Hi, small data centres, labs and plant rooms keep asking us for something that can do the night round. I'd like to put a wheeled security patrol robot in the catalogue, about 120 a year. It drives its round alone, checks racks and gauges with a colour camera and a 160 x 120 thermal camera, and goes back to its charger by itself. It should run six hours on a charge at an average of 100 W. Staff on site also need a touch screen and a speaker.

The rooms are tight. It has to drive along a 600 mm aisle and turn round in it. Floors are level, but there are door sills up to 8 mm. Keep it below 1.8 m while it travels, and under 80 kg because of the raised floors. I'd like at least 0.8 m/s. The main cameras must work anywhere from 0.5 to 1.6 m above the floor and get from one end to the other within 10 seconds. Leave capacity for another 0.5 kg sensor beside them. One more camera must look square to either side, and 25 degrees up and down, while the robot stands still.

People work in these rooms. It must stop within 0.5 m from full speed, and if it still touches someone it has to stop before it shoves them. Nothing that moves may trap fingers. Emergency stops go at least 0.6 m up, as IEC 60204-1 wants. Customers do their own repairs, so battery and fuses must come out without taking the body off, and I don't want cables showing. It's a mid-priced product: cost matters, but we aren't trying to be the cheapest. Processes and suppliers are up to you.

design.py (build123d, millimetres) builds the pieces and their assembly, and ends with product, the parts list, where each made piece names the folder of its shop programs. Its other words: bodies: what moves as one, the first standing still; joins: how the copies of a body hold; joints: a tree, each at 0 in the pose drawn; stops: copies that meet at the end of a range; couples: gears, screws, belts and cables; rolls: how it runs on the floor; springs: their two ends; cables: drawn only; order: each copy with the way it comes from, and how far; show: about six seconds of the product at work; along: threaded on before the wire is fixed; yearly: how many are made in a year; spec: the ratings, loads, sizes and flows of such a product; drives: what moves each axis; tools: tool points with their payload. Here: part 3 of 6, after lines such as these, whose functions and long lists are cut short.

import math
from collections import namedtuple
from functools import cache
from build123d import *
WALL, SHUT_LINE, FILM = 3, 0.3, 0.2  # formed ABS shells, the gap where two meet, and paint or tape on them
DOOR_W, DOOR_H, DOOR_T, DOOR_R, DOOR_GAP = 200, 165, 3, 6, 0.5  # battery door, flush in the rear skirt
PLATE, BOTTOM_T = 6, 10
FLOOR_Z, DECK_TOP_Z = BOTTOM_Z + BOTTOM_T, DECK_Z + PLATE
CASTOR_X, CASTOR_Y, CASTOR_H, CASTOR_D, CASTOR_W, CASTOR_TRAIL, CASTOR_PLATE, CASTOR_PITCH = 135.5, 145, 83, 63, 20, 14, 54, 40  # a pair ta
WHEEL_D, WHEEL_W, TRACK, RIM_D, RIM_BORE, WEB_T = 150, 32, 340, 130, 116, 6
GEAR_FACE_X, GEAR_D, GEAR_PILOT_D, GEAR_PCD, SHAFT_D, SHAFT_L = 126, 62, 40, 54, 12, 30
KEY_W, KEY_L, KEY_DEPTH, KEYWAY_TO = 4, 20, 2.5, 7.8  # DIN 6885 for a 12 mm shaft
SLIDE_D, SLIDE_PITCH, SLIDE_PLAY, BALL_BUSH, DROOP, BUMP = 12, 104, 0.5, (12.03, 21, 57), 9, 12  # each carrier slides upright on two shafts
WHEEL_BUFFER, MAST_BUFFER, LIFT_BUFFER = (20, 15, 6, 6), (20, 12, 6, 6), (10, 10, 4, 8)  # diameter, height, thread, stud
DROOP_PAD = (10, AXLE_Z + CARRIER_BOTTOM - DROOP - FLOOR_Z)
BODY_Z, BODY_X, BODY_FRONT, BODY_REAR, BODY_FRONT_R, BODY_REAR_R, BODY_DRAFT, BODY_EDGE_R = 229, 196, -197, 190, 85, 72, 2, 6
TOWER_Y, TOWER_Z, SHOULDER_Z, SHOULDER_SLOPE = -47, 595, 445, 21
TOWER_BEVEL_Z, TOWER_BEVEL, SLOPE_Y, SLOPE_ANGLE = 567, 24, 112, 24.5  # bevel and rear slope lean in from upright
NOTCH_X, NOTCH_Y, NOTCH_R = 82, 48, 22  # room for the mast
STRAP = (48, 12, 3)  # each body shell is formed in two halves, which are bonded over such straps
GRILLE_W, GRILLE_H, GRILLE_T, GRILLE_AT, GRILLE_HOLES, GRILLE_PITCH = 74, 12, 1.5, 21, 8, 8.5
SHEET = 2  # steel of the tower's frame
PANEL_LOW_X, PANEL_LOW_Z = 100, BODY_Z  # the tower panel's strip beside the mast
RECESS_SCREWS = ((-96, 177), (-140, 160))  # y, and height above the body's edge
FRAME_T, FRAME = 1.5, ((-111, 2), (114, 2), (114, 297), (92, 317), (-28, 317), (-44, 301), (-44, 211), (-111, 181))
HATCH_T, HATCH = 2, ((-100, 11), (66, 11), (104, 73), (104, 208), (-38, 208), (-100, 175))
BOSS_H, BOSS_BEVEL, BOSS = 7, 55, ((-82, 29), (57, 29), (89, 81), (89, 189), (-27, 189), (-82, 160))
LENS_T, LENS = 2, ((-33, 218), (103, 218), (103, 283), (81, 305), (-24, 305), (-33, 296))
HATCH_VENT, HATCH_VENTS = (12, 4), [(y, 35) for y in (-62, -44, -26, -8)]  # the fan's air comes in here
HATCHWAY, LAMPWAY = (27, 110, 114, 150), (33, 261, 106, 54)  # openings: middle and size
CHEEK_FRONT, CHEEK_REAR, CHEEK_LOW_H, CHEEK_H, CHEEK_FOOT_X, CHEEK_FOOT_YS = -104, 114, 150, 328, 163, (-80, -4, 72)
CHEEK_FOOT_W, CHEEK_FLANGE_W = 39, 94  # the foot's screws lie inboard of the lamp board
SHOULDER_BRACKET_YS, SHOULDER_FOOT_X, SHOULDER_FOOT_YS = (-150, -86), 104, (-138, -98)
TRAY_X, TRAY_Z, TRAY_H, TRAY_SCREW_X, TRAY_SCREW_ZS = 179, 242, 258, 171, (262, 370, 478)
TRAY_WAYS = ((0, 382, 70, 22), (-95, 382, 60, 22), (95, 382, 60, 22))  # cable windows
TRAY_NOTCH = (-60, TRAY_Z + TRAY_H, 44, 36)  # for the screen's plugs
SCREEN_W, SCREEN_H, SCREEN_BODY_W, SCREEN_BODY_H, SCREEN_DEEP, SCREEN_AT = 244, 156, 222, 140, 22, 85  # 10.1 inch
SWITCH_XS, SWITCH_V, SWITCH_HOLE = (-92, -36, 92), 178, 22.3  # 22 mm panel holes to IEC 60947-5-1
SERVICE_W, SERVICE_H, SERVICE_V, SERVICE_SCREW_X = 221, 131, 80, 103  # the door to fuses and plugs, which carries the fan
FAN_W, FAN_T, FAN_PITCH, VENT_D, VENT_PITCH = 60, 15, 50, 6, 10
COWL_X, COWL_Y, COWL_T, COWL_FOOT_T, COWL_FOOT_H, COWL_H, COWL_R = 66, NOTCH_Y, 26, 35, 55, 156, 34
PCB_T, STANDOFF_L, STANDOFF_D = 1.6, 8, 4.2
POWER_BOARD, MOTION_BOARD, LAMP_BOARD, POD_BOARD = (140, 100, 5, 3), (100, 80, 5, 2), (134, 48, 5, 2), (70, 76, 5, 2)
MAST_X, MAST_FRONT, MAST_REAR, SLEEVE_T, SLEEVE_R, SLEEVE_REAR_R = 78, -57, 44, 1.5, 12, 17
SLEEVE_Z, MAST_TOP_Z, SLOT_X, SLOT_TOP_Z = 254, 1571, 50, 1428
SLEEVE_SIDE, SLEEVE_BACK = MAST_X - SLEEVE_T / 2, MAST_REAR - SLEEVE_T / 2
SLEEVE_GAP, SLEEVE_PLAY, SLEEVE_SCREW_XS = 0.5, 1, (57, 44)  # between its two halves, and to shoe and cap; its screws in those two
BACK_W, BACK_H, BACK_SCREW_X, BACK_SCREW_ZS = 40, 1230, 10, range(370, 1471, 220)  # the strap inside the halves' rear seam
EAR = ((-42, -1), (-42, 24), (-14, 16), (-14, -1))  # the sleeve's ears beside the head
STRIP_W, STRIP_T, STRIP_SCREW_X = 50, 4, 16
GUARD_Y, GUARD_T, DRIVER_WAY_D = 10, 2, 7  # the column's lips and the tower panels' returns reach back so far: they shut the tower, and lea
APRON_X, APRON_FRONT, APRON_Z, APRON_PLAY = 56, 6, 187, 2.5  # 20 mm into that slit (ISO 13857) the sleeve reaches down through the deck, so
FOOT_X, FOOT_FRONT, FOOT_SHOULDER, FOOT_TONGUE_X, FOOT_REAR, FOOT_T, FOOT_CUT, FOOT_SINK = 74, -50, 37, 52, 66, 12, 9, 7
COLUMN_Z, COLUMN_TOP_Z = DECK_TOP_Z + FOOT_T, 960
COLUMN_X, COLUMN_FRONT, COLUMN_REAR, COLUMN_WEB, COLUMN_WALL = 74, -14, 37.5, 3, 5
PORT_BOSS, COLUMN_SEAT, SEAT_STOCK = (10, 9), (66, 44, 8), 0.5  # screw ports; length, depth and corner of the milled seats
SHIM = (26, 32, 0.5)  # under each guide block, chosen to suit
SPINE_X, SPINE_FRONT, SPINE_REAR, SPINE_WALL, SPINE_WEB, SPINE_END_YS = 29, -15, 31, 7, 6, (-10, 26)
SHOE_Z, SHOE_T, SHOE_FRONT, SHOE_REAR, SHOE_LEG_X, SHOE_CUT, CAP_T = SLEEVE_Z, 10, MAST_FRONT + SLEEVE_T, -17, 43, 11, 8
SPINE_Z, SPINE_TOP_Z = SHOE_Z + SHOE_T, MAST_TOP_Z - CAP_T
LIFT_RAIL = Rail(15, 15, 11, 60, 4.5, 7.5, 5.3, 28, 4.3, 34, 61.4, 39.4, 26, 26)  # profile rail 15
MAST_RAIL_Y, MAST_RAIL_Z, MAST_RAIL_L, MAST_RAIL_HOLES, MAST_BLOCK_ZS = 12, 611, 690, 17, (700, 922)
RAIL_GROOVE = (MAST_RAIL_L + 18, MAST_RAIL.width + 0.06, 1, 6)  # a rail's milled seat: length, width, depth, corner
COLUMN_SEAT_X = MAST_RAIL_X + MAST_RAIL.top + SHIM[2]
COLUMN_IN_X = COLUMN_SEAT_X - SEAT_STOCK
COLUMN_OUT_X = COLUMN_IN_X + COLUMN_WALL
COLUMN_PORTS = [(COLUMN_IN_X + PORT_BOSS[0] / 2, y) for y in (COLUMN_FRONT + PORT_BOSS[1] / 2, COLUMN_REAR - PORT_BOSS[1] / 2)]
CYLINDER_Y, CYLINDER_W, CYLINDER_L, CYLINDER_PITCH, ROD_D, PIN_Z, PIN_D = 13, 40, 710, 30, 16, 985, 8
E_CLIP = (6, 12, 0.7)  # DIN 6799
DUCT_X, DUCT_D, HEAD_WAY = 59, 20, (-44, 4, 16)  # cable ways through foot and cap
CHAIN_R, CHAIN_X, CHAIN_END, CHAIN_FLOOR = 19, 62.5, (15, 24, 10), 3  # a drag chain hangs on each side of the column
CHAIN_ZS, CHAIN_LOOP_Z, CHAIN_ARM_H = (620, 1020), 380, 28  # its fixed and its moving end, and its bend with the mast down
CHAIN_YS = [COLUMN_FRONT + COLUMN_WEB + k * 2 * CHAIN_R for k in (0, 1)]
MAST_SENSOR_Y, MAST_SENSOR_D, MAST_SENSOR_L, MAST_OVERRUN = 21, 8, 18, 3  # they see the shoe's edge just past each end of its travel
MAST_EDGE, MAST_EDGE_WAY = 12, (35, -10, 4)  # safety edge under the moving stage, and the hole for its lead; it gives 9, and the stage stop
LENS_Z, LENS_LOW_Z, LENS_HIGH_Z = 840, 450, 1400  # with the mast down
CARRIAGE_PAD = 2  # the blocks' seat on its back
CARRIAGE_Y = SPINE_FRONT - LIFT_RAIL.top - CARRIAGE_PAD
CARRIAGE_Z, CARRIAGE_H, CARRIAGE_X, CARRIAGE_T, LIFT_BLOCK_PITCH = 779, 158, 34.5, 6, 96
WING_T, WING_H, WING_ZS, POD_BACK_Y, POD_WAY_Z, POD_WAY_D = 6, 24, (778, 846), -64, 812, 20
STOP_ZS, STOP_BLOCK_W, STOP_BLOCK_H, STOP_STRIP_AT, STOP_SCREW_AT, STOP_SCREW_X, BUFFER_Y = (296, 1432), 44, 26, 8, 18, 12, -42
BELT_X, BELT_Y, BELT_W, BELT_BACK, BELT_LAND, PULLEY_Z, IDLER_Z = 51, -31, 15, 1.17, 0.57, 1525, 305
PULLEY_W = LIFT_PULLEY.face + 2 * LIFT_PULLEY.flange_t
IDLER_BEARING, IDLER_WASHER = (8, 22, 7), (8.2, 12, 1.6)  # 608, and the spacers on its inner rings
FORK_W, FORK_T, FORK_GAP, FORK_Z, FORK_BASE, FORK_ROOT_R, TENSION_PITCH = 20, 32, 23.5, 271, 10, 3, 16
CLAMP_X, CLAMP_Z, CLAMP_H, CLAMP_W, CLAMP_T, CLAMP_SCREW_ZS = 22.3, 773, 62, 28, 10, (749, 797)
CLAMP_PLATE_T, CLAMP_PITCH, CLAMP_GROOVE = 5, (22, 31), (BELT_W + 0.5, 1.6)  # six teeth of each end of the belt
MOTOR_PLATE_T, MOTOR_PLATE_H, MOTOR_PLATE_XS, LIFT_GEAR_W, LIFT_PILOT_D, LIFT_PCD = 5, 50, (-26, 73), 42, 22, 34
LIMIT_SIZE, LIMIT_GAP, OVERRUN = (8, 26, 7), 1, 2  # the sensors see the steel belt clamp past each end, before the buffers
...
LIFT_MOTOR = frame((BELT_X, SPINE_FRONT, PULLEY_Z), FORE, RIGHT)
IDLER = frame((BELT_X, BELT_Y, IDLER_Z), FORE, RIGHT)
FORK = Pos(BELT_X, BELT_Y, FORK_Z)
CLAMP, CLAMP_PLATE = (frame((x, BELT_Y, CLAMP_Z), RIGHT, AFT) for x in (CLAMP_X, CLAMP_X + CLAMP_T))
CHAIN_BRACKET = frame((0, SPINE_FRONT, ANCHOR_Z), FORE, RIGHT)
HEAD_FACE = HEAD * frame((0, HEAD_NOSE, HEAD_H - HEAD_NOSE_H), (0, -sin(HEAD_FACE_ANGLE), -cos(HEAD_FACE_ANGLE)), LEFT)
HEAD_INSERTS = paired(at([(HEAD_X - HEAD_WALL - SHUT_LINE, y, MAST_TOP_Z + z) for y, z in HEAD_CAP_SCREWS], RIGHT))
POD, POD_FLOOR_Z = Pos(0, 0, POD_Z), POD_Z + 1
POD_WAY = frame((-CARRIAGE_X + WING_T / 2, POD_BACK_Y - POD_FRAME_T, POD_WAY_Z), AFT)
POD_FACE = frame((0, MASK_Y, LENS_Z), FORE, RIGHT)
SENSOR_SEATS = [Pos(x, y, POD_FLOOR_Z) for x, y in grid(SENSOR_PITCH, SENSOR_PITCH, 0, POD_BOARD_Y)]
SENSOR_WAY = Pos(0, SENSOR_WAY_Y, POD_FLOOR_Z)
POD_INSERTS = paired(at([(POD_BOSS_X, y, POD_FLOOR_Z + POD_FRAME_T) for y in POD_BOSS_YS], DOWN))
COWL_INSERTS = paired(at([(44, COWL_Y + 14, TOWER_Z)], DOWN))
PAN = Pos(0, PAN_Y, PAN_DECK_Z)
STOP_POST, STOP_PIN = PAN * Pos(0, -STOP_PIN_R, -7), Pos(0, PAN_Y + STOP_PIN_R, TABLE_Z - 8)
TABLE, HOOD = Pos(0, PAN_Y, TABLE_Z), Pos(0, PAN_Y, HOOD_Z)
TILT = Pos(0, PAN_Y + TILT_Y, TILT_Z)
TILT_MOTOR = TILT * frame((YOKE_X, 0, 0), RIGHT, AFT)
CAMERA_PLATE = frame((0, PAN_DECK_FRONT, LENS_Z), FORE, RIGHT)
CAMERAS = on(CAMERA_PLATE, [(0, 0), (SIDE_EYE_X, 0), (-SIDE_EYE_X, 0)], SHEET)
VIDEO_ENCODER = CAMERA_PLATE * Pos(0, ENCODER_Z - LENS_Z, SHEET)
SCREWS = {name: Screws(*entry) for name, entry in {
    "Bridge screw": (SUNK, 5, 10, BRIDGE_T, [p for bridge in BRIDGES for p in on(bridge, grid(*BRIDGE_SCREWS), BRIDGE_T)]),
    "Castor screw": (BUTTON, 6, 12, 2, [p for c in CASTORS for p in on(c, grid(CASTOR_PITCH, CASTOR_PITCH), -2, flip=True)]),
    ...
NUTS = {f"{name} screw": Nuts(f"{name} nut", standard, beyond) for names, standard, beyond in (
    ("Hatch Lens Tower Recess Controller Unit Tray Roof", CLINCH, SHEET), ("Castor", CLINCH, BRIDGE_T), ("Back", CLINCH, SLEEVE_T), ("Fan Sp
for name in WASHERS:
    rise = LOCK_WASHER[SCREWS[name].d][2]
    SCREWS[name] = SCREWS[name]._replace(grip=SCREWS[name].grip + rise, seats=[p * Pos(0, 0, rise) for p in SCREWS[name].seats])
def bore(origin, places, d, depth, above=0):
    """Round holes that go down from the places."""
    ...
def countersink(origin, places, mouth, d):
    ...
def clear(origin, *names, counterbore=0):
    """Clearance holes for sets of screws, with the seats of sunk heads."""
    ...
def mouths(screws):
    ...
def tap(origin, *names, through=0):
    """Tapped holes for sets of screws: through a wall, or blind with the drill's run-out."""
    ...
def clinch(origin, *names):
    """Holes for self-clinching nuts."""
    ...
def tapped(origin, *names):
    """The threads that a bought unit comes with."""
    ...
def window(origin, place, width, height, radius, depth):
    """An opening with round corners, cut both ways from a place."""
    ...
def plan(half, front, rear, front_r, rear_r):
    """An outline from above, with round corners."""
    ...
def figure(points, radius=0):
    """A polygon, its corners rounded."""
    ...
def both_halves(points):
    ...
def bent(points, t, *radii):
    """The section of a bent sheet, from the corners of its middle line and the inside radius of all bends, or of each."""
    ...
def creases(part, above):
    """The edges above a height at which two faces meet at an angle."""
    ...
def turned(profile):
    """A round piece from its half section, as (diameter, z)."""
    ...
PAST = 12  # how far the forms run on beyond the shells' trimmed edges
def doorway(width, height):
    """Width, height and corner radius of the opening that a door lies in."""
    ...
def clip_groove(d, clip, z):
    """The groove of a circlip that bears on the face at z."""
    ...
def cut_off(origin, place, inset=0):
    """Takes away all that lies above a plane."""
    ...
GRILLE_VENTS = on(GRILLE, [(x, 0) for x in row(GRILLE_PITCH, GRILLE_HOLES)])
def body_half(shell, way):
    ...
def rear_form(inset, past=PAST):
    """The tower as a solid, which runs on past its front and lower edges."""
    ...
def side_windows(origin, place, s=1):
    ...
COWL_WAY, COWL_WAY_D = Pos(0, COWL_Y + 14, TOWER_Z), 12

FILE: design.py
@cache
def whole_rear_body():
    with BuildPart() as shell:
        add(rear_form(0))
        add(rear_form(WALL), mode=Mode.SUBTRACT)
        split(bisect_by=Plane.XY)
        cut_off(HERE, frame((0, TOWER_Y, 0), FORE))
        window(BODY, Pos(0, TOWER_Y, TOWER_Z), 2 * NOTCH_X, 2 * (NOTCH_Y - TOWER_Y), NOTCH_R, 8)
        for s, flank in zip(SIDES, FLANKS):
            side_windows(BODY, flank, s)
        window(BODY, SCREEN, SCREEN_BODY_W + 2, SCREEN_BODY_H + 2, 4, 5)
        window(BODY, SERVICE_WAY, *doorway(SERVICE_W, SERVICE_H), 5)
        bore(BODY, [RESET_BUTTON, MAIN_SWITCH, RELEASE_SWITCH, STOP_BUTTONS[1]], SWITCH_HOLE, WALL + 1, above=1)
        bore(BODY, [COWL_WAY], COWL_WAY_D, WALL + 1, above=1)
        clear(BODY, "Hatch screw", "Lens screw", "Screen screw", "Cowl screw", "Nut strip screw")
    return shell.part


@cache
def make_right_rear_body():
    return body_half(whole_rear_body(), RIGHT)


@cache
def make_left_rear_body():
    return body_half(whole_rear_body(), LEFT)


@cache
def make_seam_strap():
    with BuildPart() as strap:
        with BuildSketch():
            RectangleRounded(*STRAP[:2], 2)
        extrude(amount=STRAP[2])
    return strap.part


@cache
def make_service_door():
    with BuildPart() as door:
        with BuildSketch():
            RectangleRounded(SERVICE_W, SERVICE_H, DOOR_R)
            with Locations(*vents(FAN_PITCH / 2 + 2, VENT_PITCH)):
                Circle(VENT_D / 2, mode=Mode.SUBTRACT)
        extrude(amount=DOOR_T)
        clear(SERVICE_DOOR, "Door screw", "Fan screw")
    return door.part


@cache
def make_right_tower_panel():
    """Closes the tower's front beside the mast; its return runs back past the column's lip."""
    inset, low, inner, wall = WALL + 0.4, SHOULDER_Z - 8, NOTCH_X + SHEET, NOTCH_X - SHEET / 2
    side = lambda z: (BODY_X - inset - (z - BODY_Z) * tan(BODY_DRAFT), z)
    knee, top = side(TOWER_BEVEL_Z - 1), TOWER_Z - inset
    outline = [(inner, PANEL_LOW_Z), (PANEL_LOW_X, PANEL_LOW_Z), (PANEL_LOW_X, low), (side(low)[0] - SHEET, low), (side(low + 8)[0] - SHEET, low + 8), side(low + 16), knee, (knee[0] - (top - knee[1]) * tan(TOWER_BEVEL), top), (inner, top)]
    with BuildPart() as panel:
        with BuildSketch() as face:
            add(figure(outline))
            fillet([v for v in face.vertices() if v.X > inner + 1], 5)
        extrude(amount=SHEET)
        fold = bent([(inner + 8, SHEET / 2), (wall, SHEET / 2), (wall, TOWER_Y + SHEET - GUARD_Y)], SHEET, SHEET)
        extrude(Plane.XZ.offset(-PANEL_LOW_Z) * fold, amount=top - PANEL_LOW_Z, dir=AFT)
        clear(TOWER_PANEL, "Tower screw")
    return panel.part


@cache
def make_left_tower_panel():
    return mirrored(make_right_tower_panel())


@cache
def make_right_cheek():
    """A side of the tower's frame: it stands on the deck, and carries shells, hatch, lamp, tower panel and tray."""
    mid, front, rear, bend = -WALL - SHEET / 2, TOWER_Y + 1.5 * SHEET, CHEEK_REAR - SHEET / 2, 1.5 * SHEET
    low = (DECK_TOP_Z + SHEET / 2 - BODY_Z - mid * sin(BODY_DRAFT)) / cos(BODY_DRAFT)
    start, flange_low, flange_top, rear_top = low + bend * tan(45 + BODY_DRAFT / 2), 226, 349, TRAY_SCREW_ZS[-1] - BODY_Z + 12
    outline = [(CHEEK_FRONT, start), (rear - bend, start), (rear - bend, CHEEK_H - 20), (rear - bend - 20, CHEEK_H), (front + bend, CHEEK_H), (front + bend, CHEEK_LOW_H + 30), (CHEEK_FRONT, CHEEK_LOW_H)]
    with BuildPart() as cheek:
        extrude(Pos(0, 0, -WALL) * figure(outline), amount=-SHEET)
        foot = bent([(low + 10, mid), (low, mid), (low + CHEEK_FOOT_W * sin(BODY_DRAFT), mid - CHEEK_FOOT_W * cos(BODY_DRAFT))], SHEET, SHEET)
        extrude(Plane.YZ.offset(CHEEK_FOOT_YS[0] - 14) * foot, amount=CHEEK_FOOT_YS[-1] - CHEEK_FOOT_YS[0] + 28)
        extrude(Plane.XZ.offset(-flange_low) * bent([(front + 10, mid), (front, mid), (front, mid - CHEEK_FLANGE_W)], SHEET, SHEET), amount=flange_low - CHEEK_H)
        extrude(Plane.YZ.offset(front - SHEET / 2) * figure([(CHEEK_H - 1, mid - 20), (flange_top, mid - 40), (flange_top, mid - CHEEK_FLANGE_W + 4), (flange_top - 3, mid - CHEEK_FLANGE_W), (CHEEK_H - 1, mid - CHEEK_FLANGE_W)]), amount=SHEET)
        extrude(Plane.XZ.offset(-18) * bent([(rear - 10, mid), (rear, mid), (rear, mid - 27)], SHEET, SHEET), amount=18 - rear_top)
        side_windows(HERE, HERE)
        bore(FLANKS[0], LAMP_STANDOFFS, STANDOFF_D, 1, above=SHEET + 1)
        clinch(FLANKS[0], "Hatch screw", "Lens screw", "Tower screw", "Tray screw")
        clear(FLANKS[0], "Cheek screw")
    return cheek.part


def mirrored(part):
    with BuildPart() as other:
        add(part.mirror(Plane.YZ))
    return other.part


@cache
def make_left_cheek():
    return mirrored(make_right_cheek())


@cache
def make_right_shoulder_bracket():
    mid, (front, rear) = -WALL - SHEET / 2, SHOULDER_BRACKET_YS
    low = (DECK_TOP_Z + SHEET / 2 - BODY_Z - mid * sin(BODY_DRAFT)) / cos(BODY_DRAFT)
    top = lambda y: RECESS_SCREWS[0][1] + 8 + (y - RECESS_SCREWS[0][0]) * tan(SHOULDER_SLOPE)
    with BuildPart() as bracket:
        section = bent([(top(rear) + 1, mid), (low, mid), (low + 24 * sin(BODY_DRAFT), mid - 24 * cos(BODY_DRAFT))], SHEET, SHEET)
        extrude(Plane.YZ.offset(-rear) * section, amount=rear - front)
        cut_off(HERE, frame((-rear, top(rear), 0), (sin(SHOULDER_SLOPE), cos(SHOULDER_SLOPE), 0)))
        clinch(RECESS_WALLS[0], "Recess screw")
        clear(RECESS_WALLS[0], "Shoulder bracket screw")
    return bracket.part


@cache
def make_left_shoulder_bracket():
    return mirrored(make_right_shoulder_bracket())


@cache
def make_tray():
    with BuildPart() as tray:
        with BuildSketch():
            with Locations((0, TRAY_Z + TRAY_H / 2)):
                RectangleRounded(2 * TRAY_X, TRAY_H, 6)
        extrude(amount=SHEET)
        for x, z, width, height in (*TRAY_WAYS, TRAY_NOTCH):
            window(HERE, Pos(x, z), width, height, 8, SHEET)
        bore(TRAY, TRAY_STANDOFFS, STANDOFF_D, 1, above=SHEET + 1)
        clinch(TRAY, "Controller screw", "Unit screw")
        clear(TRAY, "Tray screw")
    return tray.part


@cache
def make_side_frame():
    with BuildPart() as panel:
        extrude(figure(FRAME, 8), amount=FRAME_T)
        side_windows(HERE, HERE)
        clear(FLANKS[0], "Hatch screw", "Lens screw")
    return panel.part


@cache
def hatch_form(inset):
    """The hatch's sheet as a solid, with its raised field."""
    with BuildPart() as form:
        with Locations((0, HATCHWAY[1], HATCH_T - inset)):
            Box(250, 250, PAST, align=UNDER)
        extrude(Pos(0, 0, HATCH_T - inset) * figure(BOSS, 18), amount=BOSS_H, taper=BOSS_BEVEL)
    return form.part

@cache
def make_right_hatch():
    with BuildPart() as hatch:
        extrude(figure(HATCH, 8), amount=HATCH_T + BOSS_H + 1)
        add(hatch_form(0), mode=Mode.INTERSECT)
        add(hatch_form(HATCH_T), mode=Mode.SUBTRACT)
        with BuildSketch():
            with Locations(*HATCH_VENTS):
                SlotOverall(*HATCH_VENT)
        extrude(amount=HATCH_T + BOSS_H, mode=Mode.SUBTRACT)
        clear(on_flank(1, HATCH_T, FRAME_T), "Hatch screw")
    return hatch.part


@cache
def make_left_hatch():
    return mirrored(make_right_hatch())


@cache
def make_lamp_lens():
    with BuildPart() as lens:
        extrude(figure(LENS, 6), amount=LENS_T)
        clear(on_flank(1, LENS_T, FRAME_T), "Lens screw")
    return lens.part


@cache
def make_grille():
    with BuildPart() as grille:
        with BuildSketch():
            RectangleRounded(GRILLE_W, GRILLE_H, 4)
        extrude(amount=GRILLE_T)
        bore(GRILLE, GRILLE_VENTS, 4, 0, above=GRILLE_T)
    return grille.part


def cowl_form(inset):
    side = [(-inset, 2 * inset), (COWL_FOOT_T - inset - 2 * inset * 9 / COWL_FOOT_H, 2 * inset), (COWL_T - inset, COWL_FOOT_H), (COWL_T - inset, COWL_H), (-inset, COWL_H)]
    with BuildPart() as form:
        extrude(Plane.XZ.offset(5) * plan(COWL_X - inset, -10, COWL_H - inset, 1, COWL_R - inset), amount=-2 * COWL_T)
        extrude(Plane.YZ * figure(side), amount=COWL_X, both=True, mode=Mode.INTERSECT)
        fillet([e for e in creases(form.part, 2 * inset + 1) if (e @ 0.5).Y > COWL_T / 2 and (abs((e @ 0.5).X) > 1 or (e @ 0.5).Z > COWL_H - 10)], 10 - inset)
    return form.part


@cache
def make_cowl():
    """Speaker and microphones, behind the mast."""
    outside, inside = cowl_form(0), cowl_form(WALL)
    with BuildPart() as cowl:
        add(outside)
        add(inside, mode=Mode.SUBTRACT)
        bore(COWL, COWL_INSERTS, INSERT_D, 2 * WALL)
        bore(COWL, [COWL_WAY], COWL_WAY_D, 0, above=2 * WALL)
        bore(COWL, STOP_BUTTONS[:1], SWITCH_HOLE, WALL)
        bore(COWL, on(SPEAKER, vents(14, 5)) + on(MICS, [(x, 0) for x in row(20, 4)]), 3, WALL)
        clear(COWL, "Speaker screw")
    return cowl.part


def bare_board(board):
    with BuildPart() as pcb:
        with BuildSketch():
            RectangleRounded(*board[:2], 3)
            with Locations(*board_holes(board)):
                Circle(3.2 / 2, mode=Mode.SUBTRACT)
        extrude(amount=PCB_T)
    return pcb.part


@cache
def make_power_board():
    return bare_board(POWER_BOARD)


@cache
def make_motion_board():
    return bare_board(MOTION_BOARD)


@cache
def make_lamp_board():
    return bare_board(LAMP_BOARD)


@cache
def make_pod_board():
    return bare_board(POD_BOARD)


# ---- Mast
@cache
def make_mast_foot():
    half = [(FOOT_X, FOOT_FRONT), (FOOT_X, FOOT_SHOULDER - FOOT_CUT), (FOOT_X - FOOT_CUT, FOOT_SHOULDER), (FOOT_TONGUE_X, FOOT_SHOULDER), (FOOT_TONGUE_X, FOOT_REAR)]
    with BuildPart() as foot:
        extrude(figure(both_halves(half), 6.5), amount=FOOT_T)
        bore(FOOT, DUCTS, DUCT_D, 0, above=PLATE + FOOT_T)
        bore(FOOT, DOWELS[:1], 6 + SLIP, 0, above=PLATE + FOOT_T)
        bore(FOOT, MAST_BUFFERS, MAST_BUFFER[2], FOOT_T)
        first, second = (p.position for p in DOWELS)
        with BuildSketch():  # the second dowel only clocks it
            with Locations((second.X, second.Y)):
                SlotOverall(8, 6 + SLIP, rotation=math.degrees(math.atan2(second.Y - first.Y, second.X - first.X)))
        extrude(amount=FOOT_T, mode=Mode.SUBTRACT)
        clear(FOOT, "Foot screw")
        bore(FOOT, SCREWS["Foot screw"].seats, CAP_HEAD[6] + 1, LOCK_WASHER[6][2], above=FOOT_SINK)
        clear(FOOT, "Column screw", "Cylinder screw", counterbore=FOOT_T)
    return foot.part


def column_section():
    """A channel, open to the front. Its lipped flanges part the drag chains from the lift's belt, and shut the tower under the raised stage."""
    boss, flange, lip = COLUMN_IN_X + PORT_BOSS[0], COLUMN_FRONT + COLUMN_WEB, COLUMN_X - GUARD_T
    front, rear = COLUMN_FRONT + PORT_BOSS[1], COLUMN_REAR - PORT_BOSS[1]
    outside = [(boss, COLUMN_REAR), (boss, rear), (COLUMN_OUT_X, rear), (COLUMN_OUT_X, front), (boss, front), (boss, flange), (lip, flange), (lip, GUARD_Y), (COLUMN_X, GUARD_Y), (COLUMN_X, COLUMN_FRONT)]
    with BuildSketch() as section:
        add(figure(both_halves([*outside, (COLUMN_IN_X, COLUMN_FRONT), (COLUMN_IN_X, COLUMN_REAR - COLUMN_WEB)]), 0.8))
        with Locations(*both_halves(COLUMN_PORTS)):
            Circle((5 - PITCH[5]) / 2, mode=Mode.SUBTRACT)
    return section.sketch


DRIVER_WAYS = [p * Pos(0, 0, COLUMN_X - COLUMN_OUT_X) for p in SCREWS["Mast block screw"].seats if p.position.Y < GUARD_Y]


@cache
def make_column():
    """Its foot and the blocks' seats are milled in one setting, square to each other."""
    length, depth, corner = COLUMN_SEAT
    with BuildPart() as column:
        extrude(column_section(), amount=COLUMN_TOP_Z - COLUMN_Z)
        for z in MAST_BLOCK_ZS:
            window(COLUMN, frame((0, COLUMN_FRONT, z), FORE, RIGHT), 2 * COLUMN_SEAT_X, length, corner, depth)
        bore(COLUMN, MAST_SENSORS, MAST_SENSOR_D, COLUMN_WALL)
        bore(COLUMN, DRIVER_WAYS, DRIVER_WAY_D, GUARD_T)
        tap(COLUMN, "Column screw")
        clear(COLUMN, "Mast block screw", "Fixed end screw")
    return column.part


@cache
def make_block_shim():
    with BuildPart() as shim:
        Box(*SHIM, align=ON)
        clear(SHIMS[0], "Mast block screw")
    return shim.part


def spine_section():
    """A channel, open to the rear, that sits over the cylinder."""
    inner = SPINE_X - SPINE_WALL
    return figure(both_halves([(SPINE_X, SPINE_FRONT), (SPINE_X, SPINE_REAR), (inner, SPINE_REAR), (inner, SPINE_FRONT + SPINE_WEB)]), 0.6)


@cache
def make_spine():
    with BuildPart() as spine:
        extrude(spine_section(), amount=SPINE_TOP_Z - SPINE_Z)
        length, width, depth, corner = RAIL_GROOVE
        for rail in MAST_RAILS:
            window(SPINE, rail * Pos(0, 0, depth), length, width, corner, depth)
        tap(SPINE, "Mast rail screw", "Lift rail screw", "Stop block screw", "Motor plate screw", "Chain bracket screw", "Chain arm screw", through=SPINE_WALL)
        tap(SPINE, "Shoe screw", "Mast cap screw", "Limit switch screw")
        bore(SPINE, [ROD_PIN], PIN_D, 0, above=2 * SPINE_X)
    return spine.part


SHOE_LEG = [(SHOE_LEG_X, SHOE_REAR), (SHOE_LEG_X, SPINE_REAR), (SPINE_X - SPINE_WALL, SPINE_REAR), (SPINE_X - SPINE_WALL, SPINE_FRONT + SPINE_WEB)]


@cache
def make_mast_shoe():
    side = MAST_X - SLEEVE_T - SLEEVE_PLAY
    with BuildPart() as shoe:
        extrude(figure(both_halves([(side - SHOE_CUT, SHOE_FRONT), (side, SHOE_FRONT + SHOE_CUT), (side, SHOE_REAR), *SHOE_LEG]), 3.5), amount=SHOE_T)
        bore(HERE, [Pos(*MAST_EDGE_WAY[:2], SHOE_T)], MAST_EDGE_WAY[2], SHOE_T)
        clear(SHOE, "Shoe screw", "Tension screw")
        tap(SHOE, "Sleeve foot screw")
    return shoe.part


@cache
def make_mast_cap():
    with BuildPart() as cap:
        extrude(plan(MAST_X - SLEEVE_T - SLEEVE_PLAY, SHOE_FRONT + SLEEVE_PLAY, MAST_REAR - SLEEVE_T, SLEEVE_R, SLEEVE_REAR_R), amount=CAP_T)
        bore(HERE, [Pos(*HEAD_WAY[:2], CAP_T)], HEAD_WAY[2], CAP_T)
        clear(MAST_CAP, "Mast cap screw")
        tap(MAST_CAP, "Head screw", through=CAP_T)
        tap(MAST_CAP, "Sleeve screw")
    return cap.part


def sleeve_half(reach):
    """One side with half of the back, and with the front as far as reach. With the mast raised it unscrews and swings off sideways; head and pod stay on."""
    height, apron, front = MAST_TOP_Z - SLEEVE_Z, SLEEVE_Z - APRON_Z, MAST_FRONT + SLEEVE_T / 2
    section = bent([(reach, front), (SLEEVE_SIDE, front), (SLEEVE_SIDE, SLEEVE_BACK), (SLEEVE_GAP / 2, SLEEVE_BACK)], SLEEVE_T, SLEEVE_R, SLEEVE_REAR_R)
    with BuildPart() as sleeve:
        extrude(Pos(0, 0, -apron) * section, amount=apron + height - SLEEVE_GAP, dir=UP)
        extrude(Plane.YZ * figure([(MAST_FRONT, 0), (SHOE_REAR, 0), (APRON_FRONT, -apron), (MAST_FRONT, -apron)]), amount=MAST_X, both=True, mode=Mode.SUBTRACT)
        Box(2 * APRON_X, 2 * MAST_REAR, apron, align=UNDER, mode=Mode.SUBTRACT)
        extrude(Plane.YZ.offset(MAST_X) * figure([(y, height + z) for y, z in EAR]), amount=-SLEEVE_T)
        window(HERE, frame((-SLOT_X, MAST_FRONT, 0), FORE, RIGHT), 4 * SLOT_X, 2 * (SLOT_TOP_Z - SLEEVE_Z), 2, 5)
        clear(SLEEVE, "Sleeve foot screw", "Sleeve screw", "Sleeve front screw", "Back screw")
    return sleeve.part


@cache
def make_right_mast_sleeve():
    # It takes the whole front above the slots; the seam to the other half runs up from the left slot's edge
    return sleeve_half(SLEEVE_GAP - SLOT_X)


@cache
def make_left_mast_sleeve():
    return mirrored(sleeve_half(SLOT_X))


@cache
def make_mast_back():
    """A strap inside the sleeve's rear seam, to which both halves are screwed."""
    with BuildPart() as back:
        with Locations((0, SLEEVE_BACK - SLEEVE_T)):
            Box(BACK_W, SLEEVE_T, BACK_H, align=ON)
        clinch(SLEEVE, "Back screw")
    return back.part


STRIP_L = STOP_ZS[1] - STOP_ZS[0] + 2 * STOP_BLOCK_H
REBATE_L = STOP_ZS[1] + STOP_BLOCK_H - SLOT_TOP_Z + SLEEVE_GAP


@cache
def make_centre_strip():
    with BuildPart() as strip:
        Box(STRIP_W, STRIP_T, STRIP_L, align=ON)
        with Locations((0, (SLEEVE_T - STRIP_T) / 2, STRIP_L)):  # the sleeve lies flush in this rebate
            Box(STRIP_W, SLEEVE_T, REBATE_L, align=UNDER, mode=Mode.SUBTRACT)
        clear(STRIP, "Strip screw", "Sleeve front screw")
    return strip.part


@cache
def make_stop_block():
    """Ends the carriage's travel, and carries the centre strip."""
    with BuildPart() as block:
        Box(STOP_BLOCK_W, STOP_BLOCK_H, SPINE_FRONT - STRIP_Y, align=(Align.CENTER, Align.MIN, Align.MIN))
        clear(STOP_BLOCKS[0], "Stop block screw", counterbore=20)
        tap(STOP_BLOCKS[0], "Strip screw")
        bore(STOP_BLOCKS[0], LIFT_BUFFERS, LIFT_BUFFER[2], LIFT_BUFFER[3] + 2)
        bore(STOP_BLOCKS[0], LIFT_BUFFERS, LIFT_BUFFER[2] - PITCH[4], LIFT_BUFFER[3] + 5)
    return block.part


@cache
def make_carriage():
    """Four wings reach through the slots to the pod."""
    with BuildPart() as carriage:
        with BuildSketch():
            Rectangle(2 * CARRIAGE_X, CARRIAGE_H)
            with Locations((-CARRIAGE_X, POD_WAY_Z - CARRIAGE_Z)):
                RectangleRounded(24, 20, 6.5, mode=Mode.SUBTRACT)  # the pod's cable
        extrude(amount=CARRIAGE_T)
        Box(LIFT_RAIL.block_w, CARRIAGE_H, CARRIAGE_PAD, align=UNDER)
        with Locations(*[(s * (CARRIAGE_X - WING_T / 2), z - CARRIAGE_Z) for s in SIDES for z in WING_ZS]):
            Box(WING_T, WING_H, CARRIAGE_Y - POD_BACK_Y, align=ON)
        clear(CARRIAGE, "Carriage screw", "Clamp screw", "Chain link screw")
        tap(CARRIAGE, "Pod screw")
    return carriage.part


CLAMP_BAR_W = SPINE_FRONT - LIMIT_GAP - CARRIAGE_Y


@cache
def make_belt_clamp():
    """The belt's ends lie in its groove, and the clamp plate seats on its lands."""
    with BuildPart() as clamp:
        with Locations(((CLAMP_BAR_W - CLAMP_W) / 2, 0)):
            Box(CLAMP_BAR_W, CLAMP_H, CLAMP_T, align=ON)
        with Locations((0, 0, CLAMP_T)):
            Box(CLAMP_GROOVE[0], CLAMP_H, CLAMP_GROOVE[1], align=UNDER, mode=Mode.SUBTRACT)
        tap(CLAMP, "Belt screw", through=CLAMP_T)
        tap(CLAMP, "Clamp screw")
    return clamp.part


@cache
def make_motor_plate():
    with BuildPart() as plate:
        with BuildSketch():
            with Locations((sum(MOTOR_PLATE_XS) / 2 - BELT_X, 0)):
                RectangleRounded(MOTOR_PLATE_XS[1] - MOTOR_PLATE_XS[0], MOTOR_PLATE_H, 4)
            Circle(LIFT_PILOT_D / 2, mode=Mode.SUBTRACT)
        extrude(amount=MOTOR_PLATE_T)
        clear(LIFT_MOTOR, "Motor plate screw", "Lift motor screw")
    return plate.part


@cache
def make_idler_fork():
    """Two screws draw it down to tension the belt; jam nuts on the shoe lock them."""
    height = IDLER_Z - FORK_Z + FORK_W / 2
    with BuildPart() as fork:
        Box(FORK_W, FORK_T, height, align=ON)
        window(HERE, frame((0, 0, height), RIGHT, AFT), FORK_GAP, 2 * (height - FORK_BASE), FORK_ROOT_R, FORK_W)
        bore(FORK, [IDLER], IDLER_BEARING[0] - PRESS, FORK_T, above=FORK_T)
        tap(FORK, "Tension screw", through=FORK_BASE + 3)
    return fork.part


@cache
def make_chain_bracket():
    with BuildPart() as bracket:
        extrude(figure([(ANCHOR_X - 6, -14), (-12, -14), (-12, 14), (ANCHOR_X - 6, 14)], 3), amount=SHEET)
        clear(CHAIN_BRACKET, "Chain bracket screw", "Chain anchor screw")
    return bracket.part


@cache
def make_chain_arm():
    """Carries the moving end of a mast chain; turned over, it fits the other side."""
    side, back = SPINE_X + SHEET / 2, CHAIN_YS[1] - SHEET / 2
    with BuildPart() as arm:
        extrude(bent([(side, MAST_RAIL_Y - 7), (side, back), (CHAIN_X + CHAIN_END[0] / 2, back)], SHEET, SHEET), amount=CHAIN_ARM_H / 2, both=True)
        clear(CHAIN_ARMS[0], "Chain arm screw", "Moving end screw")
    return arm.part


# ---- Head
@cache
def head_form(inset):
    chin = (HEAD_NOSE + HEAD_FACE_L * cos(HEAD_FACE_ANGLE), HEAD_H - HEAD_NOSE_H - HEAD_FACE_L * sin(HEAD_FACE_ANGLE))
    with BuildSketch() as side:
        add(figure([(HEAD_NOSE, HEAD_H), (HEAD_NOSE, HEAD_H - HEAD_NOSE_H), chin, (MAST_FRONT, 0), (MAST_REAR, 0), (MAST_REAR, HEAD_BACK_H), (HEAD_BACK_Y, HEAD_H)]))
        if inset:
            offset(amount=-inset, kind=Kind.INTERSECTION)
        fillet([v for v in side.vertices() if v.X > 0 and v.Y > HEAD_BACK_H / 2], 24 - inset)
    with BuildPart() as form:
        extrude(Plane.YZ * side.sketch, amount=HEAD_X - inset, both=True)
        if not inset:
            fillet(creases(form.part, 1), HEAD_EDGE_R - 1)
    return form.part


SEAM = frame((0, *HEAD_SEAM[0]), (0, HEAD_SEAM[0][1], HEAD_SEAM[1][0] - HEAD_SEAM[0][0]))


@cache
def make_head_shell():
    with BuildPart() as shell:
        add(head_form(0))
        add(head_form(HEAD_WALL), mode=Mode.SUBTRACT)
        cut_off(HERE, SEAM)
        for v, width, height in HEAD_PANES:
            window(HEAD, HEAD_FACE * Pos(0, v), width + 0.4, height + 0.4, 3, PANE_T)
            window(HEAD, HEAD_FACE * Pos(0, v), width - 4, height - 4, 2, HEAD_WALL)
        with BuildSketch() as ear:
            add(figure(EAR))
            offset(amount=0.4, kind=Kind.INTERSECTION)
        for x in (HEAD_X - HEAD_WALL - 0.01, -HEAD_X - 1):
            extrude(Plane.YZ.offset(x) * ear.sketch, amount=HEAD_WALL + 1.01, mode=Mode.SUBTRACT)
        bore(HERE, [Pos(*HEAD_WAY[:2], HEAD_WALL)], HEAD_WAY[2], HEAD_WALL)
        clear(HEAD, "Head screw", "Head camera screw", "Head cap screw")
    return shell.part


@cache
def make_head_cap():
    wall = HEAD_X - HEAD_WALL
    with BuildPart() as cap:
        add(head_form(0))
        add(head_form(HEAD_WALL), mode=Mode.SUBTRACT)
        split(bisect_by=Plane(SEAM * Pos(0, 0, 0.4)))
        for (y, z), end in zip(HEAD_CAP_SCREWS, TONGUE_ENDS):  # tongues that reach inside the shell
            with Locations(*[(s * (wall - SHUT_LINE - TONGUE_T / 2), end, z) for s in SIDES]):
                Box(TONGUE_T, end - y + TONGUE_W / 2, TONGUE_W, align=(Align.CENTER, Align.MAX, Align.CENTER))
            with Locations(*[(s * wall, end, z) for s in SIDES]):
                Box(2, TONGUE_W, TONGUE_W, align=(Align.CENTER, Align.MAX, Align.CENTER))
        bore(HEAD, HEAD_INSERTS, INSERT_D, TONGUE_T)
    return cap.part


def pane(width, height):
    with BuildPart() as glass:
        with BuildSketch():
            RectangleRounded(width, height, 3)
        extrude(amount=PANE_T)
    return glass.part


@cache
def make_head_window():
    return pane(*HEAD_PANES[0][1:])


@cache
def make_light_window():
    return pane(*HEAD_PANES[1][1:])


# ---- Pod
def pod_plan(inset):
    return plan(POD_X - inset, POD_FRONT + inset, POD_REAR - inset, POD_R - inset, 5 - inset)


def pod_form(inset):
    roof = plan(ROOF_W / 2 - inset, PAN_Y - ROOF_W / 2 + inset, PAN_Y + ROOF_W / 2 - inset, ROOF_W / 2 - 1 - inset, ROOF_W / 2 - 1 - inset)
    with BuildPart() as form:
        extrude(pod_plan(inset), amount=POD_H - inset / 2)
        loft([Pos(0, 0, POD_H - inset / 2) * pod_plan(inset), Pos(0, 0, POD_H + ROOF_H - inset / 2) * roof], ruled=True)
    return form.part


def eyes(origin, less, depth):
    """The three round openings in the pod's face."""
    bore(origin, [POD_FACE], EYE_D - less, depth)
    bore(origin, on(POD_FACE, [(s * SIDE_EYE_X, 0) for s in SIDES]), SIDE_EYE_D - less, depth)


def roof_bosses():
    """They hang from the roof, down to the camera plate's lip."""
    with BuildPart() as bosses:
        with Locations(*[POD.inverse() * p for p in mouths(SCREWS["Roof screw"])]):
            Cylinder(ROOF_BOSS_D / 2, POD_H, align=ON)
        add(pod_form(POD_WALL / 2), mode=Mode.INTERSECT)
    return bosses.part


@cache
def make_pod_shell():
    outside, inside, bosses = pod_form(0), pod_form(POD_WALL), roof_bosses()
    with BuildPart() as shell:
        add(outside)
        add(inside, mode=Mode.SUBTRACT)
        with Locations((0, POD_REAR, 0)):  # the frame closes the back
            Box(2 * (POD_X - POD_WALL), 12, POD_FRAME_TOP_Z + 0.5 - POD_Z, align=ON, mode=Mode.SUBTRACT)
        with Locations((0, POD_BACK_Y - POD_FRAME_T / 2, POD_FRAME_TOP_Z - POD_Z - HOOK_DEPTH)):
            Box(HOOK_W, POD_FRAME_T + 2 * (SHUT_LINE + HOOK_WALL), HOOK_DEPTH + 0.5 + POD_WALL, align=ON)
            Box(HOOK_W, POD_FRAME_T + 2 * SHUT_LINE, HOOK_DEPTH + 0.5, align=ON, mode=Mode.SUBTRACT)
        with Locations(*[(s * (POD_BOSS_X + 1.5), y, POD_FLOOR_Z + POD_FRAME_T - POD_Z) for s in SIDES for y in POD_BOSS_YS]):
            Box(12, 10, 9, align=ON)
        add(bosses)
        clear(POD, "Roof screw", counterbore=ROOF_H)
        bore(POD, POD_INSERTS, INSERT_D, INSERT_L + 2.5)
        bore(HERE, [Pos(0, PAN_Y, POD_H + ROOF_H)], HOOD_D + 2, 10)
        eyes(POD, 3, 16)
    return shell.part


@cache
def make_pod_band():
    """The white cover round the pod, which swells to a mask round the lenses."""
    level, (across, down) = LENS_Z - POD_Z, MASK_CUT
    half = [(MASK_X - across, -MASK_H / 2), (MASK_X, down - MASK_H / 2), (MASK_X, MASK_H / 2 - down), (MASK_X - across, MASK_H / 2)]
    with BuildSketch() as mask:
        add(figure(both_halves(half), 6))
        with Locations(*[(s * SIDE_EYE_X, 0) for s in SIDES]):
            Circle(LOBE_D / 2)
        fillet([v for v in mask.vertices() if abs(abs(v.X) - MASK_X) < 0.01 and abs(v.Y) < LOBE_D / 2], 3)
    with BuildPart() as band:
        extrude(POD.inverse() * POD_FACE * mask.sketch, amount=-20)
        chamfer(band.edges().group_by(Axis.Y)[0], 2)
        extrude(Pos(0, 0, level) * pod_plan(-BAND_T), amount=BAND_H / 2, both=True)
        extrude(pod_plan(-0.1), amount=POD_H, mode=Mode.SUBTRACT)
        cut_off(HERE, frame((0, BAND_END, 0), AFT))
        eyes(POD, -0.3, PANE_T)
        eyes(POD, 3, 16)
    return band.part


@cache
def make_pod_frame():
    """Back and floor of the pod."""
    back, floor, inset = POD_BACK_Y - POD_FRAME_T / 2, POD_FLOOR_Z + POD_FRAME_T / 2 - POD_Z, POD_WALL + 0.5
    with BuildPart() as sheet:
        extrude(Plane.YZ * bent([(back, POD_FRAME_TOP_Z - POD_Z), (back, floor), (POD_FRONT, floor)], POD_FRAME_T, POD_FRAME_T), amount=POD_X, both=True)
        extrude(plan(POD_X - inset, POD_FRONT + inset, 0, POD_R - inset, 1), amount=POD_H, mode=Mode.INTERSECT)
        bore(POD, [POD_WAY], POD_WAY_D, 0, above=POD_FRAME_T)
        bore(POD, POD_STANDOFFS, STANDOFF_D, 0, above=POD_FRAME_T)
        bore(POD, SENSOR_SEATS, SENSOR_THREAD, 0, above=POD_FRAME_T)
        bore(POD, [SENSOR_WAY], SENSOR_WAY_D, 0, above=POD_FRAME_T)
        clear(POD, "Pod screw", "Pan deck screw", "Pod shell screw")
    return sheet.part


def pan_motor_slots():
    """The motor slides in them to tension the belt."""
    with BuildSketch() as slots:
        with Locations((0, PAN_CENTRES)):
            SlotCenterToCenter(2 * PAN_TAKE_UP, PAN_PILOT_D + 0.1, rotation=90)
        with Locations(*[(s * PAN_MOTOR_PITCH / 2, PAN_CENTRES) for s in SIDES]):
            SlotCenterToCenter(2 * PAN_TAKE_UP, CLEAR[3], rotation=90)
    return slots.sketch


@cache
def make_pan_deck():
    with BuildPart() as deck:
        extrude(plan(PAN_DECK_X, PAN_DECK_FRONT - PAN_Y, POD_BACK_Y - POD_FRAME_T - PAN_Y, 4, 2), amount=-PAN_DECK_T)
        Cylinder(PAN_BOSS_D / 2, PAN_BOSS_H, align=UNDER)
        bore(HERE, [HERE], PAN_BEARING[1] + SLIP, 2 * PAN_BEARING[2])
        countersink(HERE, [HERE], PAN_BEARING[1] + 2 * LEAD_IN, PAN_BEARING[1])
        bore(HERE, [HERE], PAN_LIP_D, PAN_BOSS_H)
        extrude(pan_motor_slots(), amount=-PAN_DECK_T, mode=Mode.SUBTRACT)
        bore(PAN, [STOP_POST], STOP_POST_D - PRESS, PAN_DECK_T, above=PAN_DECK_T)
        tap(PAN, "Pan deck screw", "Camera plate screw")
    return deck.part


SPINDLE_D, SPINDLE_NECK_D = PAN_BEARING[0] + 0.01, PAN_PULLEY.bore - 0.02
SPINDLE_OUTSIDE = [(SPINDLE_D - 1.6, -SPINDLE_TAIL), (SPINDLE_D, 0.8 - SPINDLE_TAIL), (SPINDLE_D, 0), (SPINDLE_NECK_D - 0.6, 0), (SPINDLE_NECK_D, 0.3), (SPINDLE_NECK_D, SPINDLE_NECK), (TABLE_D, SPINDLE_NECK), (TABLE_D, SPINDLE_NECK + TABLE_T)]


@cache
def make_pan_spindle():
    with BuildPart() as spindle:
        add(turned([(SPINDLE_BORE, -SPINDLE_TAIL), *SPINDLE_OUTSIDE, (SPINDLE_BORE, SPINDLE_NECK + TABLE_T)]))
        clip_groove(SPINDLE_D, PAN_CLIP, -2 * PAN_BEARING[2])
        bore(PAN, [STOP_PIN], 3 - PRESS, 0, above=8)
        tap(PAN, "Yoke screw", through=TABLE_T)
        tap(PAN, "Hood screw")
    return spindle.part


@cache
def make_camera_plate():
    """It carries cameras and encoder, and its lip takes the roof's screws."""
    top = CAMERA_PLATE_TOP - SHEET / 2 - LENS_Z
    with BuildPart() as plate:
        extrude(Plane.YZ * bent([(CAMERA_PLATE_Z - LENS_Z, SHEET / 2), (top, SHEET / 2), (top, CAMERA_PLATE_LIP)], SHEET, SHEET), amount=CAMERA_PLATE_X, both=True)
        bore(CAMERA_PLATE, CAMERAS, 8, SHEET)  # for the leads
        bore(CAMERA_PLATE, [VIDEO_ENCODER], ENCODER_WAY_D, SHEET)
        clear(CAMERA_PLATE, "Camera screw", "Camera plate screw")
        clinch(CAMERA_PLATE, "Roof screw")
    return plate.part


@cache
def make_tilt_yoke():
    height = TILT_Z - TABLE_Z
    with BuildPart() as yoke:
        extrude(figure([(YOKE_X, -15), (-4, -22), (8, -22), (12, -15), (12, 14), (7, 21), (-4, 21), (YOKE_X, 12)]), amount=YOKE_BASE)
        with BuildSketch(Plane.YZ.offset(YOKE_X)):
            with Locations((TILT_Y, height)):
                Circle(7)
            add(figure([(TILT_Y - 7, 1), (TILT_Y + 14, 1), (TILT_Y + 7, height), (TILT_Y - 7, height)]))
        extrude(amount=YOKE_T)
        with Locations(frame((YOKE_X, TILT_Y, height - TILT_PEG_R), RIGHT)):
            Cylinder(TILT_PEG_D / 2, TILT_PEG_L - YOKE_X - DRUM_W / 2, align=ON)
        bore(HERE, [Pos(0, 0, YOKE_BASE)], SPINDLE_BORE, YOKE_BASE)
        bore(TABLE, [TILT_MOTOR], TILT_SHAFT_D + 1, 0, above=YOKE_T)
        clear(TABLE, "Yoke screw")
        clear(TABLE, "Tilt motor screw", counterbore=YOKE_T)
    return yoke.part


def flatted(d, start, length, mode=Mode.ADD):
    """A shaft with a flat, or its hole."""
    with BuildSketch(Plane.XY.offset(start)) as section:
        Circle(d / 2)
        with Locations((d - 0.5, 0)):
            Rectangle(d, d, mode=Mode.SUBTRACT)
    extrude(section.sketch, amount=length, mode=mode)


@cache
def make_camera_drum():
    """Its axis is z; the camera looks along -x."""
    middle = -YOKE_X
    with BuildPart() as drum:
        with Locations((0, 0, middle)):
            Cylinder(DRUM_D / 2, DRUM_W)
        fillet(drum.edges().filter_by(GeomType.CIRCLE), 1.5)
        flatted(TILT_SHAFT_D + 0.1, 0, middle, Mode.SUBTRACT)
        with BuildSketch(Plane.XY.offset(middle - DRUM_W / 2)):
            SlotArc(CenterArc((0, 0), TILT_PEG_R, -90 - TILT_STOP, 2 * TILT_STOP), TILT_PEG_D + 0.6)
        extrude(amount=TILT_PEG_L + 0.4, mode=Mode.SUBTRACT)
        with Locations((DRUM_POCKET[1] - DRUM_D / 2, 0, middle)):
            Box(DRUM_D, DRUM_POCKET[0] + 0.3, DRUM_POCKET[0] + 0.3, align=(Align.MAX, Align.CENTER, Align.CENTER), mode=Mode.SUBTRACT)
        bore(HERE, [frame((DRUM_D / 2, -4, middle + 3), RIGHT)], 4, DRUM_D - DRUM_POCKET[1] + 1)  # for the lead
    return drum.part

@cache
def make_turret_hood():
    with BuildPart() as room:
        Cylinder(HOOD_D / 2 - HOOD_WALL, HOOD_H - HOOD_WALL, align=ON)
        fillet(room.edges().group_by(Axis.Z)[-1], HOOD_R - HOOD_WALL)
    with BuildPart() as hood:
        Cylinder(HOOD_D / 2, HOOD_H, align=ON)
        fillet(hood.edges().group_by(Axis.Z)[-1], HOOD_R)
        add(room.part, mode=Mode.SUBTRACT)
        window(HOOD, TILT * frame((0, -DRUM_D / 2 - 2, 0), FORE, RIGHT), DRUM_W + 2, DRUM_D - 2, 6, 9)
        clear(HOOD, "Hood screw")
    return hood.part


# ---- Bought: fasteners, bearings, guides
def ring(bore_d, outside, length, start=0):
    return turned([(bore_d, start), (outside, start), (outside, start + length), (bore_d, start + length)])


@cache
def make_screw(standard, d, length):
    tip = [(0, -length), (0.8 * d, -length), (d, 0.1 * d - length)]
    if standard == CAP:
        top, head = d, [(d, 0), (CAP_HEAD[d], 0), (CAP_HEAD[d], 0.9 * d), (CAP_HEAD[d] - 0.2 * d, d)]
    elif standard == BUTTON:
        top, head = 0.55 * d, [(d, 0), (BUTTON_HEAD[d], 0), (BUTTON_HEAD[d], 0.1 * d), (0.8 * BUTTON_HEAD[d], 0.35 * d), (d, 0.55 * d)]
    else:
        top, head = 0, [(d, -0.62 * d), (2.24 * d, 0)]
    with BuildPart() as screw:
        add(turned([*tip, *head, (0, top)]))
        with BuildSketch(Plane.XY.offset(top)):
            RegularPolygon(SOCKET[d] * (0.5 if standard == CAP else 0.4), 6, major_radius=False)
        extrude(amount=-0.4 * d, mode=Mode.SUBTRACT)
    return screw.part


def fitted(name):
    """Every screw of a set, on its seat."""
    screws = SCREWS[name]
    return [seat * make_screw(*screws[:3]) for seat in screws.seats]


@cache
def make_nut(standard, d):
    if standard == CLINCH:
        hole, body, height = CLINCH_NUT[d]
        return turned([(d, -CLINCH_SHANK), (hole, -CLINCH_SHANK), (hole, 0), (body, 0), (body, height), (d, height)])
    flats, flats_h, height = HEX_NUT[standard, d]
    with BuildPart() as nut:
        with BuildSketch():
            RegularPolygon(flats / 2, 6, major_radius=False)
        extrude(amount=flats_h)
        Cylinder(0.47 * flats, height, align=ON)
        Cylinder(d / 2, height, align=ON, mode=Mode.SUBTRACT)
    return nut.part


def nut_seats(name):
    return [p * Pos(0, 0, -NUTS[name].beyond) * Rot(180, 0, 0) for p in mouths(SCREWS[name])]


def nuts(name):
    return [p * make_nut(NUTS[name].standard, SCREWS[name].d) for p in nut_seats(name)]


@cache
def make_set_screw(d, length):
    with BuildPart() as screw:
        Cylinder(d / 2, length, align=UNDER)
        with BuildSketch():
            RegularPolygon(d / 4, 6, major_radius=False)
        extrude(amount=-d / 2, mode=Mode.SUBTRACT)
    return screw.part


@cache
def make_dowel(d, length):
    c = d / 10
    return turned([(0, 0), (d - 2 * c, 0), (d, c), (d, length - c), (d - 2 * c, length), (0, length)])


@cache
def make_standoff():
    return ring(3, STANDOFF_D, STANDOFF_L)


@cache
def make_insert():
    return ring(3, INSERT_D, INSERT_L, -INSERT_L)


@cache
def make_circlip(clip):
    inner, across = clip.groove / 2, (clip.gap + clip.wide) / 2
    down = math.sqrt((inner + clip.lug - clip.hole) ** 2 - across**2)
    with BuildPart() as circlip:
        with BuildSketch() as flat:
            with Locations((0, 0.2 * clip.back)):
                Circle(inner + 0.8 * clip.back)
            with Locations((-across, -0.6 * inner), (across, -0.6 * inner)):
                Rectangle(clip.wide, inner + clip.lug, align=(Align.CENTER, Align.MAX))
            Circle(inner + clip.lug, mode=Mode.INTERSECT)
            Circle(inner, mode=Mode.SUBTRACT)
            Rectangle(clip.gap, inner + 2 * clip.lug, align=(Align.CENTER, Align.MAX), mode=Mode.SUBTRACT)
            fillet(flat.vertices(), 0.15 * clip.back)
            with Locations((-across, -down), (across, -down)):
                Circle(clip.hole / 2, mode=Mode.SUBTRACT)
        extrude(amount=clip.t)
    return circlip.part


@cache
def make_e_clip():
    with BuildPart() as clip:
        add(ring(*E_CLIP))
        with Locations((E_CLIP[1] / 2, 0)):
            Box(E_CLIP[1], E_CLIP[0] - 0.8, 3, mode=Mode.SUBTRACT)
    return clip.part


@cache
def make_clevis_pin():
    d, grip = PIN_D - 0.04, 2 * SPINE_X
    groove = [(d, grip), (E_CLIP[0], grip), (E_CLIP[0], grip + E_CLIP[2] + 0.05), (d, grip + E_CLIP[2] + 0.05)]
    return turned([(0, -3), (12, -3), (12, 0), (d, 0), *groove, (d, grip + 2), (d - 1, grip + 2.5), (0, grip + 2.5)])


KEY_SEAT = frame((SHAFT_D / 2 - KEY_DEPTH, 0, 0), RIGHT, UP)


@cache
def make_key():
    with BuildPart() as key:
        with BuildSketch():
            SlotOverall(KEY_L, KEY_W)
        extrude(amount=KEY_W)
        chamfer(key.edges().group_by(Axis.Z)[0] + key.edges().group_by(Axis.Z)[-1], 0.2)
    return key.part


def race_d(bearing):
    return bearing[0] + 0.32 * (bearing[1] - bearing[0])


@cache
def make_inner_ring(bearing):
    return ring(bearing[0], race_d(bearing), bearing[2])


@cache
def make_outer_ring(bearing):
    return ring(race_d(bearing) + 0.1, *bearing[1:])


@cache
def make_ball_bush():
    with BuildPart() as bush:
        add(ring(*BALL_BUSH))
        for z in (5.5, BALL_BUSH[2] - 6.8):  # grooves for circlips
            add(ring(BALL_BUSH[1] - 1, BALL_BUSH[1] + 1, 1.3, z), mode=Mode.SUBTRACT)
    return bush.part


@cache
def make_ring(bore_d, outside, length, start=0):
    """A washer or sleeve."""
    return ring(bore_d, outside, length, start)


@cache
def make_idler_spacer():
    return ring(*IDLER_WASHER)


@cache
def make_idler_sleeve():
    """Between the two inner rings."""
    length = PULLEY_W - 2 * IDLER_BEARING[2]
    return ring(*IDLER_WASHER[:2], length, -length / 2)


@cache
def make_cable_bush(hole, wall):
    """Rubber, a little larger than its hole; its flange lies under z = 0."""
    return turned([(hole - 2.4, -1.5), (hole + 3, -1.5), (hole + 3, 0), (hole + 0.4, 0), (hole + 0.4, wall), (hole - 2.4, wall)])


@cache
def make_lock_washer(d):
    return ring(*LOCK_WASHER[d], -LOCK_WASHER[d][2])


def washers(name):
    return [p * make_lock_washer(SCREWS[name].d) for p in SCREWS[name].seats]


@cache
def make_buffer(buffer):
    d, height, thread, stud = buffer
    return turned([(0, -stud), (thread, -stud), (thread, 0), (d, 0), (d, height - 1), (d - 2, height), (0, height)])


@cache
def make_droop_pad():
    d, height = DROOP_PAD
    return turned([(0, 0), (d, 0), (0.84 * d, -height), (0, -height)])


def rail_section(rail, play=0):
    w, waist, h = rail.width / 2 + play, rail.waist / 2 + play, rail.height
    return Plane.YZ * figure(both_halves([(w, 0), (w, 0.45 * h), (waist, 0.55 * h), (waist, 0.65 * h), (w, 0.75 * h), (w, h + play)]))


@cache
def make_rail(rail, length, holes):
    with BuildPart() as bar:
        extrude(rail_section(rail), amount=length / 2, both=True)
        seats = on(HERE, [(u, 0) for u in row(rail.pitch, holes)], rail.height - rail.sink)
        bore(HERE, seats, rail.hole, rail.height)
        bore(HERE, seats, rail.head, 0, above=rail.sink)
    return bar.part


@cache
def make_rail_block(rail, origin, screws):
    with BuildPart() as block:
        with Locations((0, 0, rail.gap)):
            Box(rail.steel_l, rail.block_w, rail.top - rail.gap, align=ON)
            Box(rail.block_l, rail.block_w - 1, rail.top - rail.gap - 1, align=ON)  # end caps with wipers
        extrude(rail_section(rail, 0.03), amount=rail.block_l, both=True, mode=Mode.SUBTRACT)
        tapped(origin, screws)
    return block.part


# ---- Bought: wheels and drives
@cache
def make_castor_plate():
    with BuildPart() as plate:
        with BuildSketch():
            RectangleRounded(CASTOR_PLATE, CASTOR_PLATE, 5)
            with Locations(*grid(CASTOR_PITCH, CASTOR_PITCH)):
                Circle(6.2 / 2, mode=Mode.SUBTRACT)
        extrude(amount=-2)
        add(turned([(0, -1), (29, -1), (29, -2), (37, -5.9), (8, -5.9), (8, -12.1), (11, -12.1), (8, -14), (0, -14)]))  # upper race and king pin
    return plate.part


CASTOR_AXLE = frame((-CASTOR_TRAIL, 0, CASTOR_D / 2 - CASTOR_H), AFT, RIGHT)


@cache
def make_castor_fork():
    axle, gap = CASTOR_AXLE.position, CASTOR_W + 5
    with BuildPart() as fork:
        legs = [(s * (gap / 2 + 1), z) for s, z in ((1, -CASTOR_H), (1, -11), (-1, -11), (-1, -CASTOR_H))]
        extrude(Plane.YZ * bent(legs, 2, 3), amount=CASTOR_D, both=True)
        side = [(20, -10), (20, -18), (axle.X + 5, axle.Z - 8), (axle.X - 8, axle.Z - 8), (axle.X - 8, axle.Z + 5), (-20, -10)]
        extrude(Plane.XZ * figure(side, 3), amount=CASTOR_D, both=True, mode=Mode.INTERSECT)
        add(turned([(0, -10), (40, -10), (37, -6), (0, -6)]))  # lower race
        bore(HERE, [HERE], 8.2, 14)
        with Locations(CASTOR_AXLE):
            Cylinder(3, gap + 4.4)
    return fork.part


@cache
def make_castor_wheel():
    w, hub = CASTOR_W / 2, CASTOR_W / 2 + 2.3
    half = [(6.2, hub), (15, hub), (15, w - 5), (CASTOR_D - 18, w - 5), (CASTOR_D - 14, w), (CASTOR_D - 5, w), (CASTOR_D, w - 3)]
    return turned([*half, *[(d, -z) for d, z in half[::-1]]])


@cache
def make_tyre():
    with BuildPart() as tyre:
        add(ring(RIM_D + 0.1, WHEEL_D, WHEEL_W, -WHEEL_W / 2))
        fillet(tyre.edges().filter_by(GeomType.CIRCLE).group_by(SortBy.RADIUS)[-1], 4)
    return tyre.part


def motor_stage(width, start, length, corner=5):
    """A square length of a motor, behind its face."""
    with BuildSketch(Plane.XY.offset(-start)) as section:
        Rectangle(width, width)
        chamfer(section.vertices(), corner)
    extrude(section.sketch, amount=-length)


def socket(place, width, height, depth=6):
    """A keyed socket that stands on a unit's face."""
    with Locations(place):
        Box(width, height, depth, align=ON)
    with Locations(place * Pos(0, 0, 1)):
        Box(width - 2, height - 2, depth, align=ON, mode=Mode.SUBTRACT)
    with Locations(place * Pos(0, height / 2 - 1)):
        Box(2, 2, depth, align=ON)


SHAFT_SEAT, CARRIER_D, CARRIER_T = 10, 20, 4


def output_bore(pilot):
    bore(HERE, [Pos(0, 0, pilot)], SHAFT_D + 0.05, SHAFT_SEAT + pilot)
    bore(HERE, [Pos(0, 0, CARRIER_T - SHAFT_SEAT + 0.05)], CARRIER_D + 0.1, CARRIER_T + 0.1)


@cache
def make_wheel_motor():
    with BuildPart() as motor:
        add(turned([(0, 3), (GEAR_PILOT_D - 0.03, 3), (GEAR_PILOT_D - 0.03, 0), (GEAR_D, 0), (GEAR_D, -48), (0, -48)]))  # planetary gearbox
        motor_stage(57, 48, 44, 7)
        add(turned([(0, -92), (52, -92), (52, -110), (42, -110), (42, -120), (0, -120)]))  # brake and encoder
        socket(frame((-57 / 2, 0, -80), LEFT), 14, 14)
        output_bore(3)
        tapped(AXLES[0], "Hub screw")
    return motor.part
